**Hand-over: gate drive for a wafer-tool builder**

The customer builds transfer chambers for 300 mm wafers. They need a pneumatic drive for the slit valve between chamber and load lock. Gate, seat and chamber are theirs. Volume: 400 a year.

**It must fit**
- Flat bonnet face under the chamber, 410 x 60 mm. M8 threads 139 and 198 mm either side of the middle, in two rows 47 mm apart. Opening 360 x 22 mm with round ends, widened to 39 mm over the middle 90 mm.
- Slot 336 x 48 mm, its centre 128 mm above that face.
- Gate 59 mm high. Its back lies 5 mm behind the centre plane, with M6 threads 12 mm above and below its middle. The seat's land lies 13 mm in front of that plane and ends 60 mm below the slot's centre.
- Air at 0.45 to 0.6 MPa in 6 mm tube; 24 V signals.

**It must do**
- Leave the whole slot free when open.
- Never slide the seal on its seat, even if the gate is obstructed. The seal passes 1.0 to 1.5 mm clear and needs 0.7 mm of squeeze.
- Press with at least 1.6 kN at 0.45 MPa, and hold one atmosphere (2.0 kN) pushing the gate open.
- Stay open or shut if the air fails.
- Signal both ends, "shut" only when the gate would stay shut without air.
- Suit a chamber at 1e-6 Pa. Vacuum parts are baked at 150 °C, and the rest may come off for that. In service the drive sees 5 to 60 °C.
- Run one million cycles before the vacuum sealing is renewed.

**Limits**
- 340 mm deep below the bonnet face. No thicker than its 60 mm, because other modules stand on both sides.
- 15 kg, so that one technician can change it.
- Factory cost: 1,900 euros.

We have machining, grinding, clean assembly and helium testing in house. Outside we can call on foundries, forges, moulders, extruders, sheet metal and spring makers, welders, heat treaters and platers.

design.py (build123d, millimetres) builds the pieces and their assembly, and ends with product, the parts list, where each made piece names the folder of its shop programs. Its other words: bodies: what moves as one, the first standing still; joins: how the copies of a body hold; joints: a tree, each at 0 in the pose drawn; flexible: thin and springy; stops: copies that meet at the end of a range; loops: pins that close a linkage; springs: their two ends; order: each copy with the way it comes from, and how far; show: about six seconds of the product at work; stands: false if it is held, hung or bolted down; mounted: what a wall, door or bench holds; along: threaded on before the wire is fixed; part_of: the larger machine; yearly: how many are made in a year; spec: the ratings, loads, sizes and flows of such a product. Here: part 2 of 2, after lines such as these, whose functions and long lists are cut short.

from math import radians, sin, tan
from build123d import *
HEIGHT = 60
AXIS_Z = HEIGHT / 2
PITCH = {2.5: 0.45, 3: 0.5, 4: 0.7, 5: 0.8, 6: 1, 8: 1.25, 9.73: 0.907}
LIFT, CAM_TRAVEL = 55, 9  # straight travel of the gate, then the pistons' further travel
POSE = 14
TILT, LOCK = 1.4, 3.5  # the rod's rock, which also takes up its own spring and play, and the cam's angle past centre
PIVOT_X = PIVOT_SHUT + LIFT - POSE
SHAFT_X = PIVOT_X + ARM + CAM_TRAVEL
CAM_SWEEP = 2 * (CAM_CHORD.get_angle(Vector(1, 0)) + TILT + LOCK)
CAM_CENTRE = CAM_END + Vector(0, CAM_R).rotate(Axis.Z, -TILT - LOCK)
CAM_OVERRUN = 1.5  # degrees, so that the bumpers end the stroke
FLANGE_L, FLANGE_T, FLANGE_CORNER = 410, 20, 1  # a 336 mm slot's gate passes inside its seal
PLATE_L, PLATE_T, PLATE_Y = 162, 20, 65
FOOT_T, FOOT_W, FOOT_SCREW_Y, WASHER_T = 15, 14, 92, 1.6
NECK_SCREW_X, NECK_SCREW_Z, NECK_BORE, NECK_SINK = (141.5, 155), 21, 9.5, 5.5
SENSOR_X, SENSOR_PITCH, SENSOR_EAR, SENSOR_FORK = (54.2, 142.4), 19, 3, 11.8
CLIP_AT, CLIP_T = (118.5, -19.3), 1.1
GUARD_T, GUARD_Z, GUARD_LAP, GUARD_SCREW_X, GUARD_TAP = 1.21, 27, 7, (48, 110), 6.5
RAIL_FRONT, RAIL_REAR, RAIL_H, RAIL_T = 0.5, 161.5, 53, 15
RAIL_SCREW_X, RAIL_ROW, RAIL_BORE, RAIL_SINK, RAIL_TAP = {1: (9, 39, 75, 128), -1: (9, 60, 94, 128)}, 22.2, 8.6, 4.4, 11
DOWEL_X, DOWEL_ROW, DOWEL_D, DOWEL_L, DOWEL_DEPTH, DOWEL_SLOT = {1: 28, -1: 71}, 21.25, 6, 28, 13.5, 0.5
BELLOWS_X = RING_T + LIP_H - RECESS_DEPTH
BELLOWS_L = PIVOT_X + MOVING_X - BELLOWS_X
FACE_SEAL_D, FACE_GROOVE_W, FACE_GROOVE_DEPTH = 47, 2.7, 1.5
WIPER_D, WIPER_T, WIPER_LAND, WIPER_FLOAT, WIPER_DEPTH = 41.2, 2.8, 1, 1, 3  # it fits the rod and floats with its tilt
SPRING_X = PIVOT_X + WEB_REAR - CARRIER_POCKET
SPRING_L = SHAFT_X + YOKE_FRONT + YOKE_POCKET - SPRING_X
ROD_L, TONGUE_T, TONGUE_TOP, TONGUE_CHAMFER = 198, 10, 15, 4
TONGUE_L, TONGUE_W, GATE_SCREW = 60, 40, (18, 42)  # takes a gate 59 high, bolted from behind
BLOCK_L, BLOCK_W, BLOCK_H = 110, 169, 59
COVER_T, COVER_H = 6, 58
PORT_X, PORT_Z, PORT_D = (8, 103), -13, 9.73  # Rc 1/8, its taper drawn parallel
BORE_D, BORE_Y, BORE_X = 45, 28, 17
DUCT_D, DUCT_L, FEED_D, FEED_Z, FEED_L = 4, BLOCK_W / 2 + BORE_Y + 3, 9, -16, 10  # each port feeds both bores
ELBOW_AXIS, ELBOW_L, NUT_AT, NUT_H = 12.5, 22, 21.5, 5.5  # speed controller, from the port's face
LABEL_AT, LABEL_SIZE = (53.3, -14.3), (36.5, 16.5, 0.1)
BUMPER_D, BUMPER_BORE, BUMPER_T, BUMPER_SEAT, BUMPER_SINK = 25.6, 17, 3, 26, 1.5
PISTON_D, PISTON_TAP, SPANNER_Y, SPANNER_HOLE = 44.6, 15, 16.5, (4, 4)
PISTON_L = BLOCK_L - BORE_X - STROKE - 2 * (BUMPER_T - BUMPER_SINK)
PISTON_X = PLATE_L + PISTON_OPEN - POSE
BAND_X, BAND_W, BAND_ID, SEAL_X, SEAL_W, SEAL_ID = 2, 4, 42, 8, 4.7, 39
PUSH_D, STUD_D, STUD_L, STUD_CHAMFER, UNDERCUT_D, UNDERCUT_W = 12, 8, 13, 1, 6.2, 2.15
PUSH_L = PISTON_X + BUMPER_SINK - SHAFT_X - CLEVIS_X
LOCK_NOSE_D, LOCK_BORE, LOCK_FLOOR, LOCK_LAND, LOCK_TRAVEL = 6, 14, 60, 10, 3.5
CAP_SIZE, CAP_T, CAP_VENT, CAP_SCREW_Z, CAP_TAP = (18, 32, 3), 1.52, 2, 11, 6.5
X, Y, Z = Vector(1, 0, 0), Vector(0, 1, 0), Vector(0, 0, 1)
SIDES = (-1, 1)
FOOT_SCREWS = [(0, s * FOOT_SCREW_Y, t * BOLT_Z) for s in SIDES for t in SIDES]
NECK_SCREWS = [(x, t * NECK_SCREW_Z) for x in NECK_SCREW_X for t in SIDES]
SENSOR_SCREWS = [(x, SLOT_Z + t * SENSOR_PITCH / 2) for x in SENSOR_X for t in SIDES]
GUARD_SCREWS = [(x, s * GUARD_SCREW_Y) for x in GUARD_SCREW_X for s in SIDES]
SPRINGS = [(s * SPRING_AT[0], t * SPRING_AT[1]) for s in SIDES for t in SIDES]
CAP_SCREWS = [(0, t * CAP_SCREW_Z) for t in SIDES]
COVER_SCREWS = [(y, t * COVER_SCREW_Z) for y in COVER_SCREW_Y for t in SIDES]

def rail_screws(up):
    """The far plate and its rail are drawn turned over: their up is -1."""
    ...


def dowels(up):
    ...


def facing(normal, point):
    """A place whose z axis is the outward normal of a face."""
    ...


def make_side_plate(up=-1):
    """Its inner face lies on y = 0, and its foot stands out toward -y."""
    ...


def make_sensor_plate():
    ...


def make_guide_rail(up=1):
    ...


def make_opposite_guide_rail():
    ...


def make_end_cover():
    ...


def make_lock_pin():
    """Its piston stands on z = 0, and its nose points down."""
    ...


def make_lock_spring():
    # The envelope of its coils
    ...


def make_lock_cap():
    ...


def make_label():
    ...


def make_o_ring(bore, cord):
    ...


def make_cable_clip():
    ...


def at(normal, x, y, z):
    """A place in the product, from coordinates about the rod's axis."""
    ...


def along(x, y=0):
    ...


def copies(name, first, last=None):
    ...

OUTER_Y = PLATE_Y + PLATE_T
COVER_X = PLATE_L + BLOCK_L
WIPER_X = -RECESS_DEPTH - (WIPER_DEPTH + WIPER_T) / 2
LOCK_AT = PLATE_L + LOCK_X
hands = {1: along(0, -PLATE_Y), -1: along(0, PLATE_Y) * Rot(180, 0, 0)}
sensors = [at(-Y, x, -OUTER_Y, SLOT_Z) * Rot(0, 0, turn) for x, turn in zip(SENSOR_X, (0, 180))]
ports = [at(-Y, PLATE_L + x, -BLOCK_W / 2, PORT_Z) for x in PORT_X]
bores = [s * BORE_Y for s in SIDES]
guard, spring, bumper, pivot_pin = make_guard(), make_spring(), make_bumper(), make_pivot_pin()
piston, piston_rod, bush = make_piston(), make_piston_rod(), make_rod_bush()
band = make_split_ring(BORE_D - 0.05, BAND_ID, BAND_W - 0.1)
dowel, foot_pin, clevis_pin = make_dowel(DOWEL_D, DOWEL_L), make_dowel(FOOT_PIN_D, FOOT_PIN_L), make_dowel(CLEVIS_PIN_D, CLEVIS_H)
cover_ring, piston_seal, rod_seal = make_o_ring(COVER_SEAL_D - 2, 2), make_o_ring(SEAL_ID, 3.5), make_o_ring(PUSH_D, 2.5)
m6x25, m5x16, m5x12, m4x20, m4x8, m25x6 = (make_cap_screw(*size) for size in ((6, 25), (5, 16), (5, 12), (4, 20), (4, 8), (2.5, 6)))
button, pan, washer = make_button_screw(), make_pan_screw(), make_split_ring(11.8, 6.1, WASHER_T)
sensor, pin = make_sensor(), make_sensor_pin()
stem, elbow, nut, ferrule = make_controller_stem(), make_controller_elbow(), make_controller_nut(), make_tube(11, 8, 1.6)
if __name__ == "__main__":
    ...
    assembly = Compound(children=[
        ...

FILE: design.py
        *[along(PISTON_X, y) * piston for y in bores],  # Piston
        *[at(X, PISTON_X + SEAL_X + SEAL_W / 2, y, 0) * piston_seal for y in bores],  # Piston seal
        *[at(X, PISTON_X + BAND_X + 0.05, y, 0) * band for y in bores],  # Wear band
        *[at(-X, PISTON_X + BUMPER_SINK, y, 0) * bumper for y in bores],  # Bumper
        *[at(X, PISTON_X + PISTON_L - BUMPER_SINK, y, 0) * bumper for y in bores],  # Bumper
        *[at(X, COVER_X + FACE_GROOVE_DEPTH / 2, y, 0) * cover_ring for y in bores],  # Cover O-ring
        along(COVER_X) * make_end_cover(),  # End cover-1
        *[at(X, COVER_X + COVER_T, y, z) * m5x16 for y, z in COVER_SCREWS],  # Cover screw
        at(Y, LOCK_AT, LOCK_FLOOR, 0) * make_lock_pin(),  # Lock pin-1
        at(Y, LOCK_AT, LOCK_FLOOR + LOCK_LAND / 2, 0) * make_o_ring(11, 1.5),  # Lock seal-1
        at(Y, LOCK_AT, LOCK_FLOOR + LOCK_LAND, 0) * make_lock_spring(),  # Lock spring-1
        at(Y, LOCK_AT, BLOCK_W / 2, 0) * make_lock_cap(),  # Lock cap-1
        *[at(Y, LOCK_AT, BLOCK_W / 2 + CAP_T, z) * button for _, z in CAP_SCREWS],  # Lock screw
        hands[1] * make_sensor_plate(),  # Sensor plate-1
        hands[-1] * make_side_plate(),  # Side plate-1
        hands[1] * make_guide_rail(),  # Guide rail-1
        hands[-1] * make_opposite_guide_rail(),  # Opposite guide rail-1
        *[hand * facing(Y, (x, -DOWEL_DEPTH, z)) * dowel for up, hand in hands.items() for x, z in dowels(up)],  # Dowel
        *[hand * facing(Y, (x, RAIL_T - RAIL_SINK, z)) * m4x20 for up, hand in hands.items() for x, z in rail_screws(up)],  # Rail screw
        *[hand * facing(-Y, (x, NECK_SINK - PLATE_T, z)) * m5x12 for hand in hands.values() for x, z in NECK_SCREWS],  # Plate screw
        *[at(X, FOOT_T, y, z) * washer for _, y, z in FOOT_SCREWS],  # Spring washer
        *[at(X, FOOT_T + WASHER_T, y, z) * m6x25 for _, y, z in FOOT_SCREWS],  # Foot screw
        *[at(Z * t, 0, 0, t * GUARD_Z) * guard for t in SIDES],  # Guard
        *[at(Z * t, x, y, t * (GUARD_Z + GUARD_T)) * button for t in SIDES for x, y in GUARD_SCREWS],  # Guard screw
        *[place * sensor for place in sensors],  # Sensor
        *[place * Pos(-0.8, (n - 1.5) * 2.54, 9) * pin for place in sensors for n in range(4)],  # Sensor pin
        *[at(-Y, x, -OUTER_Y - SENSOR_EAR, z) * pan for x, z in SENSOR_SCREWS],  # Pan screw
        at(-Y, CLIP_AT[0], -OUTER_Y, CLIP_AT[1]) * make_cable_clip(),  # Cable clip-1
        at(-Y, CLIP_AT[0], -OUTER_Y - 2 * CLIP_T, CLIP_AT[1]) * pan,  # Pan screw-5
        *[place * stem for place in ports],  # Controller stem
        *[place * elbow for place in ports],  # Controller elbow
        *[place * Pos(0, 0, NUT_AT) * nut for place in ports],  # Controller nut
        *[place * facing(Y, (0, ELBOW_L - 4.2, ELBOW_AXIS)) * ferrule for place in ports],  # Controller ferrule
        at(-Y, PLATE_L + LABEL_AT[0], -BLOCK_W / 2, LABEL_AT[1]) * make_label(),  # Label-1
    ])


def made(name, material, finish, **more):
    return {name: {"folder": name.lower().replace(" ", "_"), "material": material, "finish": finish, **more}}


def thread(male, size, start, end):
    return {"male": male, "d": size, "pitch": PITCH[size], "from": [*start], "to": [*end]}


def put(names, way, travel):
    return {"put": [names] if isinstance(names, str) else names, "from": [*way], "travel": travel}


def opened(names):
    return {"put": [names] if isinstance(names, str) else names, "in_place": "opened"}


def joint(name, kind, base, body, x, axis, **more):
    return {"name": name, "type": kind, "on": base, "moves": body, "at": [x, 0, AXIS_Z], "axis": [*axis], **more}


ANODISED, STAINLESS = "#b5b1a2 anodised aluminium", "stainless steel"
ROLLER = {"bought": "yoke type track roller NATV 12 X, 12 x 32 x 15, full complement, C0 15 kN", "material": "bearing steel 100Cr6", "finish": "steel"}
SENSOR = "slotted photo sensor, L form, 5 mm gap, 5 to 24 V DC 0.8 W, 4-pin plug"
CONTROLLER = "meter-out speed controller, push-in elbow R1/8 for 6 mm tube, 1 MPa"
GATE_ARM = ROD_L - TONGUE_L / 2
GATE_FORCE, GATE_PEAK = 2200, 3200  # on the locked seal; and with one atmosphere, 2030 N, against the gate, which leaves the rest on the seal
THRUST, PULL = 1430, 1330  # both pistons at 0.45 MPa, closing and opening

product = {
    "name": "Pneumatic slit valve drive, 336 x 48",
    "yearly": 400,
    "pieces": {
        **made("Bonnet flange", "stainless steel 304", STAINLESS),
        **made("Valve rod", "stainless steel 304", STAINLESS),
        **made("Bellows", "stainless steel 17-4PH", STAINLESS),
        **made("Fixed ring", "stainless steel 316L", STAINLESS),
        **made("Moving ring", "stainless steel 316L", STAINLESS),
        **made("Wiper", "PTFE", "white plastic"),
        **made("Carrier", "stainless steel 440C", STAINLESS),
        **made("Guide rail", "stainless steel 440C", STAINLESS),
        **made("Opposite guide rail", "stainless steel 440C", STAINLESS),
        **made("Yoke", "stainless steel 303", STAINLESS),
        **made("Roller shaft", "hardened shaft steel", "steel"),
        **made("Pivot pin", "hardened shaft steel", "steel"),
        **made("Spring", "spring steel", "steel"),
        **made("Flag", "stainless steel 304", STAINLESS),
        **made("Sensor plate", "aluminium 6061-T6", ANODISED),
        **made("Side plate", "aluminium 6061-T6", ANODISED),
        **made("Guard", "stainless steel 304", STAINLESS),
        **made("Cylinder block", "aluminium 6061-T6", ANODISED),
        **made("End cover", "aluminium 6061-T6", ANODISED),
        **made("Piston", "aluminium 6061-T6", "aluminium", threads=[thread(False, STUD_D, (BUMPER_SINK, 0, 0), (BUMPER_SINK + PISTON_TAP, 0, 0))]),
        **made("Piston rod", "steel C45", "chrome", threads=[thread(True, STUD_D, (PUSH_L + UNDERCUT_W, 0, 0), (PUSH_L + STUD_L, 0, 0))]),
        **made("Rod bush", "bronze CuSn12", "bronze"),
        **made("Bumper", "rubber PU", "#c8a050 rubber"),
        **made("Lock pin", "alloy steel 42CrMo4", "nickel"),  # quenched and tempered bar, as it bears the pistons' whole thrust
        **made("Lock spring", "spring steel", "steel"),
        **made("Lock cap", "stainless steel 304", STAINLESS),
        **made("Label", "PET", "#e6d51e plastic"),
        "Bonnet O-ring": {"bought": "O-ring AS568-272, 240.9 x 3.53, FKM", "material": "rubber FKM", "finish": "black rubber"},
        "Face O-ring": {"bought": "ORING 45x2", "material": "rubber FKM"},
        "Rod O-ring": {"bought": "ORING 35x2", "material": "rubber FKM"},
        "Cover O-ring": {"bought": "ORING 49x2", "material": "rubber NBR"},
        "Rod seal": {"bought": "ORING 12x2.5", "material": "rubber NBR"},
        "Piston seal": {"bought": "ORING 39x3.5", "material": "rubber NBR"},
        "Lock seal": {"bought": "ORING 11x1.5", "material": "rubber NBR"},
        "Wear band": {"bought": "split piston wear ring 45 x 42 x 4", "material": "PTFE", "finish": "brown plastic", "flexible": True},
        "Pivot roller": ROLLER, "Cam roller": ROLLER, "Guide roller": ROLLER, "Roller sleeve": ROLLER,
        "E-clip": {"bought": "DIN6799 10"},
        "Dowel": {"bought": "hardened dowel pin ISO 8734, 6 m6 x 28", "material": "bearing steel 100Cr6", "finish": "steel"},
        "Foot pin": {"bought": "ISO2338 6x16"},
        "Rod pin": {"bought": "ISO2338 6x45"},
        "Clevis pin": {"bought": "ISO2338 4x24"},
        # Set, flag and rail screws and the piston rods' studs go in with thread locker, which is not among the joins
        "Foot screw": {"bought": "ISO4762 M6x25", "finish": STAINLESS},
        "Spring washer": {"bought": "split spring washer DIN 127 M6", "material": "stainless steel 304", "finish": STAINLESS},
        "Plate screw": {"bought": "ISO4762 M5x12", "finish": STAINLESS},
        "Cover screw": {"bought": "ISO4762 M5x16", "finish": STAINLESS},
        "Rail screw": {"bought": "ISO4762 M4x20"},  # class 12.9
        "Ring screw": {"bought": "ISO4762 M4x8", "finish": STAINLESS},
        "Flag screw": {"bought": "ISO4762 M2.5x6", "finish": STAINLESS},
        "Set screw": {"bought": "ISO4026 M6x16", "finish": STAINLESS},
        "Guard screw": {"bought": "ISO7380 M3x6", "finish": STAINLESS},
        "Lock screw": {"bought": "ISO7380 M3x6", "finish": STAINLESS},
        "Pan screw": {"bought": "ISO7045 M3x8", "finish": STAINLESS},
        # A sensor with its pins is one bought unit, and so is a speed controller; their insides are left out
        "Sensor": {"bought": SENSOR, "material": "PBT-GF30", "finish": "black plastic", "grams": 3},
        "Sensor pin": {"bought": SENSOR, "material": "phosphor bronze", "finish": "tin"},
        "Cable clip": {"bought": "nylon P-clip for 6 mm cable", "material": "PA6", "finish": "#dcded6 plastic"},
        "Controller stem": {"bought": CONTROLLER, "material": "brass C360", "finish": "nickel", "threads": [thread(True, PORT_D, (0, 0, 0), (0, 0, -6.5))]},
        "Controller elbow": {"bought": CONTROLLER, "material": "PBT-GF30", "finish": "black plastic"},
        "Controller nut": {"bought": CONTROLLER, "material": "aluminium 6061-T6", "finish": "#2f9fc8 anodised aluminium"},
        "Controller ferrule": {"bought": CONTROLLER, "material": "brass C360", "finish": "nickel"},
    },
    "bodies": {
        "frame": ["Bonnet flange-1"],
        "pistons": ["Yoke-1", "Roller shaft-1", "Set screw-1", "Flag-1", *copies("Flag screw", 2), *copies("Clevis pin", 2), *copies("Piston rod", 2), *copies("Piston", 2),
                    *copies("Piston seal", 2), *copies("Wear band", 2), *copies("Bumper", 4), *copies("Roller sleeve", 3, 6), *copies("E-clip", 3, 4)],
        "lever": ["Carrier-1", "Valve rod-1", "Rod pin-1", "Moving ring-1", "Rod O-ring-1", *copies("Pivot pin", 2), *copies("Roller sleeve", 2), *copies("E-clip", 2)],
        "pivot rollers": copies("Pivot roller", 2),
        "cam rollers": copies("Cam roller", 2),
        "guide rollers": copies("Guide roller", 2),
        "wiper": ["Wiper-1"],
        "end lock": ["Lock pin-1", "Lock seal-1"],
    },
    "joins": [
        ["Bellows-1", "Fixed ring-1", "weld"],  # a laser edge weld on the 0.5 lip; the moving ring, in another body, has the same
        ["Rod pin-1", "Valve rod-1", "press"],
        *[[pin, "Carrier-1", "press"] for pin in copies("Pivot pin", 2)],
        *[[pin, "Yoke-1", "press"] for pin in copies("Clevis pin", 2)],
        *[[pin, "Bonnet flange-1", "press"] for pin in copies("Foot pin", 2)],
        *[[bush, "Cylinder block-1", "press"] for bush in copies("Rod bush", 2)],
        *[[dowel, "Sensor plate-1", "press"] for dowel in copies("Dowel", 2)],
        *[[dowel, "Side plate-1", "press"] for dowel in copies("Dowel", 3, 4)],
        *[[f"E-clip-{n}", pin, "snap"] for n, pin in enumerate([*copies("Pivot pin", 2), "Roller shaft-1", "Roller shaft-1"], 1)],
        *[[f"Bumper-{n + 1}", f"Piston-{n % 2 + 1}", "glue"] for n in range(4)],
        ["Label-1", "Cylinder block-1", "glue"],
        ["Bonnet O-ring-1", "Bonnet flange-1", "snap"],  # rubber squeezed in behind the dovetail's lips
    ],
    # One stroke of the pistons: the springs carry the lever along until its pivots seat (lift), then give way to the cam (clamp).
    "joints": [
        joint("unlock", "slide", "frame", "end lock", LOCK_AT, Y, range=[0, LOCK_TRAVEL], at=[LOCK_AT, LOCK_FLOOR, AXIS_Z]),
        joint("lift", "slide", "frame", "pivot rollers", PIVOT_X, -X, range=[-POSE, LIFT - POSE], after={"unlock": LOCK_TRAVEL}),
        joint("clamp", "slide", "pivot rollers", "pistons", PISTON_X, -X, range=[0, CAM_TRAVEL], after={"lift": LIFT - POSE}),
        joint("tilt", "hinge", "pivot rollers", "lever", PIVOT_X, -Y, range=[0, TILT + 0.1]),  # the cam's crest lies just above its locked end
        joint("cam", "hinge", "lever", "cam rollers", 0, Y, range=[0, CAM_SWEEP + CAM_OVERRUN], at=[PIVOT_X + CAM_CENTRE.X, 0, AXIS_Z + CAM_CENTRE.Y]),
        joint("guide", "hinge", "pistons", "guide rollers", SHAFT_X, Y),
        joint("float", "slide", "frame", "wiper", WIPER_X, -Z, range=[-WIPER_FLOAT, WIPER_FLOAT]),
    ],
    "loops": [{"between": ["cam rollers", "pistons"], "at": [SHAFT_X, 0, AXIS_Z], "axis": [0, 1, 0]},
              {"between": ["lever", "wiper"], "type": "slot", "at": [WIPER_X, 0, AXIS_Z], "axis": [0, 1, 0], "along": [1, 0, 0]}],
    "stops": [
        {"joint": "lift", "at": -POSE, "between": ["Bumper-3", "End cover-1"]},
        {"joint": "lift", "at": LIFT - POSE, "between": ["Pivot roller-1", "Guide rail-1"]},
        {"joint": "clamp", "at": 0, "between": ["Cam roller-1", "Carrier-1"]},
        {"joint": "clamp", "at": CAM_TRAVEL, "between": ["Bumper-1", "Cylinder block-1"]},
        {"joint": "unlock", "at": 0, "between": ["Lock pin-1", "Cylinder block-1"]},
        {"joint": "unlock", "at": LOCK_TRAVEL, "between": ["Lock pin-1", "Lock cap-1"]},
    ],
    "springs": [
        {"copy": "Bellows-1", "from": ["frame", [BELLOWS_X, 0, AXIS_Z]], "to": ["lever", [BELLOWS_X + BELLOWS_L, 0, AXIS_Z]]},
        *[{"copy": f"Spring-{n}", "from": ["lever", [SPRING_X, y, AXIS_Z + z]], "to": ["pistons", [SPRING_X + SPRING_L, y, AXIS_Z + z]]} for n, (y, z) in enumerate(SPRINGS, 1)],
        {"copy": "Lock spring-1", "from": ["end lock", [LOCK_AT, LOCK_FLOOR + LOCK_LAND, AXIS_Z]], "to": ["frame", [LOCK_AT, BLOCK_W / 2, AXIS_Z]]},
    ],
    # The vacuum side and the drive are built apart, and meet at the rod's pin and the four foot screws.
    # A clamp holds the springs compressed until the cam rollers are in. The rod's O-ring is folded into its groove, not opened
    "order": [
        {"put": ["Bonnet flange-1"]},
        put(copies("Foot pin", 2), X, 15),
        put("Wiper-1", X, 20),
        {"group": "cartridge", "steps": [{"put": ["Fixed ring-1"]}, put("Bellows-1", X, 10), put("Moving ring-1", X, 10), opened("Rod O-ring-1"), put("Face O-ring-1", -X, 10)]},
        put("@cartridge", X, 20),
        put(copies("Ring screw", 4), X, 90),
        put("Valve rod-1", -X, 140),
        {"group": "drive", "steps": [
            {"put": ["Carrier-1"]},
            put(copies("Spring", 4), X, 65),
            put("Yoke-1", X, 40),
            put("Roller shaft-1", -Y, 130),
            put("Set screw-1", Z, 25),
            *[step for n, s in enumerate(SIDES, 1) for step in (
                put(f"Pivot pin-{n}", Y * s, 25),
                *(put([f"{name} roller-{n}", f"Roller sleeve-{n + k}"], Y * s, 35) for name, k in (("Pivot", 0), ("Cam", 2), ("Guide", 4))),
                put([f"E-clip-{n}", f"E-clip-{n + 2}"], Z * s, 20))],
            put("Flag-1", -Y, 10),
            put(copies("Flag screw", 2), -Y, 30),
            *[step for n, (plate, rail, s) in enumerate((("Sensor plate-1", "Guide rail-1", -1), ("Side plate-1", "Opposite guide rail-1", 1))) for step in (
                {"group": f"side {n + 1}", "steps": [{"put": [plate]}, put(copies("Dowel", 2 * n + 1, 2 * n + 2), Y * -s, 20), put(rail, Y * -s, 20),
                                                     put(copies("Rail screw", 8 * n + 1, 8 * n + 8), Y * -s, 25)]},
                put(f"@side {n + 1}", Y * s, 50))],
            {"group": "cylinder", "steps": [
                {"put": ["Cylinder block-1"]},
                put(copies("Rod seal", 2), -X, 45),
                put(copies("Rod bush", 2), -X, 45),
                *[step for n in (1, 2) for step in (
                    {"group": f"piston {n}", "steps": [{"put": [f"Piston-{n}"]}, opened([f"Piston seal-{n}", f"Wear band-{n}"]), put(f"Bumper-{n}", -X, 10),
                                                       put(f"Bumper-{n + 2}", X, 10), put(f"Piston rod-{n}", -X, 25)]},
                    put(f"@piston {n}", X, 150))],
                {"group": "cover", "steps": [{"put": ["End cover-1"]}, put(copies("Cover O-ring", 2), -X, 10)]},
                put("@cover", X, 10),
                put(copies("Cover screw", 6), X, 20),
                {"group": "lock", "steps": [{"put": ["Lock pin-1"]}, opened("Lock seal-1")]},
                put("@lock", Y, 45),
                put("Lock spring-1", Y, 20),
                put("Lock cap-1", Y, 10),
                put(copies("Lock screw", 2), Y, 12)]},
            put("@cylinder", X, 35),
            *[put(copies("Plate screw", 4 * n + 1, 4 * n + 4), Y * s, 25) for n, s in enumerate(SIDES)],
            put(copies("Clevis pin", 2), Z, 45)]},
        put("@drive", X, 120),
        put(copies("Spring washer", 4), X, 10),
        put(copies("Foot screw", 4), X, 30),
        put("Rod pin-1", Z, 55),
        *[step for n, t in enumerate(SIDES) for step in (put(f"Guard-{n + 1}", Z * t, 10), put(copies("Guard screw", 4 * n + 1, 4 * n + 4), Z * t, 12))],
        put([*copies("Sensor", 2), *copies("Sensor pin", 8)], -Y, 20),
        put("Cable clip-1", -Y, 20),
        put(copies("Pan screw", 5), -Y, 20),
        *[put([f"Controller {part}-{n}" for part in ("stem", "elbow", "nut", "ferrule")], -Y, 15) for n in (1, 2)],
        put("Label-1", -Y, 10),
        put("Bonnet O-ring-1", -X, 130),
    ],
    "show": [
        {"move": {"unlock": LOCK_TRAVEL}, "seconds": 0.3},
        {"move": {"lift": LIFT - POSE}, "seconds": 1.3},
        {"move": {"clamp": CAM_TRAVEL}, "seconds": 1},
        {"move": {"clamp": 0}, "seconds": 1},
        {"move": {"lift": -POSE}, "seconds": 1.8},
        {"move": {"unlock": 0}, "seconds": 0.6},
    ],
    "stands": False,
    "mounted": ["Bonnet flange-1"],
    "part_of": "wafer transfer chamber, which carries the seat and takes the gate",
    "spec": {
        "size": [420, FLANGE_L, HEIGHT], "grams": 12700, "bar": 5, "volts": 24, "wafer": 300, "mbar": 1e-8,
        # Flange, bellows and rod are baked with the drive off. In service the gate may be as hot, but flange and drive stay within their range.
        "bake_c": 150, "range_c": [5, 60],
        "vacuum": ["Bonnet flange-1", "Valve rod-1", "Bellows-1", "Fixed ring-1", "Moving ring-1", "Wiper-1",
                   "Bonnet O-ring-1", "Face O-ring-1", "Rod O-ring-1"],
        "mates": [["Bonnet flange-1", "bonnet face, 8 x M8 clear, AS568-272", [-FLANGE_T, 0, AXIS_Z], [-1, 0, 0]],
                  ["Valve rod-1", "gate face, 2 x M6 clear", [PIVOT_X - GATE_ARM, 0, AXIS_Z + TONGUE_TOP - TONGUE_T], [0, 0, -1]], ["Cylinder block-1", "Rc 1/8"]],
        "work": [{"drive": "lift", "by": "fluid", "out": "lift", "travel": LIFT, "newtons": 330, "rated": PULL},  # atmosphere on the bellows, seals and weight
                 {"drive": "clamp", "by": "fluid", "out": "tilt", "travel": TILT, "newtons": GATE_FORCE * GATE_ARM, "rated": THRUST}],
        "loads": [{"on": "Valve rod-1", "newtons": GATE_PEAK, "way": [0, 0, 1], "at": [PIVOT_X - GATE_ARM, 0, AXIS_Z + TONGUE_TOP - TONGUE_T]},
                  {"in": "Cylinder block-1", "bar": 6}],
        "flows": [{"of": "air", "bar": 5, "bore": 3, "in": [PLATE_L + x, -BLOCK_W / 2 - ELBOW_AXIS, AXIS_Z + PORT_Z + ELBOW_L - 2], "out": [PLATE_L + max(x, BORE_X + 5), BORE_Y, AXIS_Z + FEED_Z]} for x in PORT_X],
    },
}
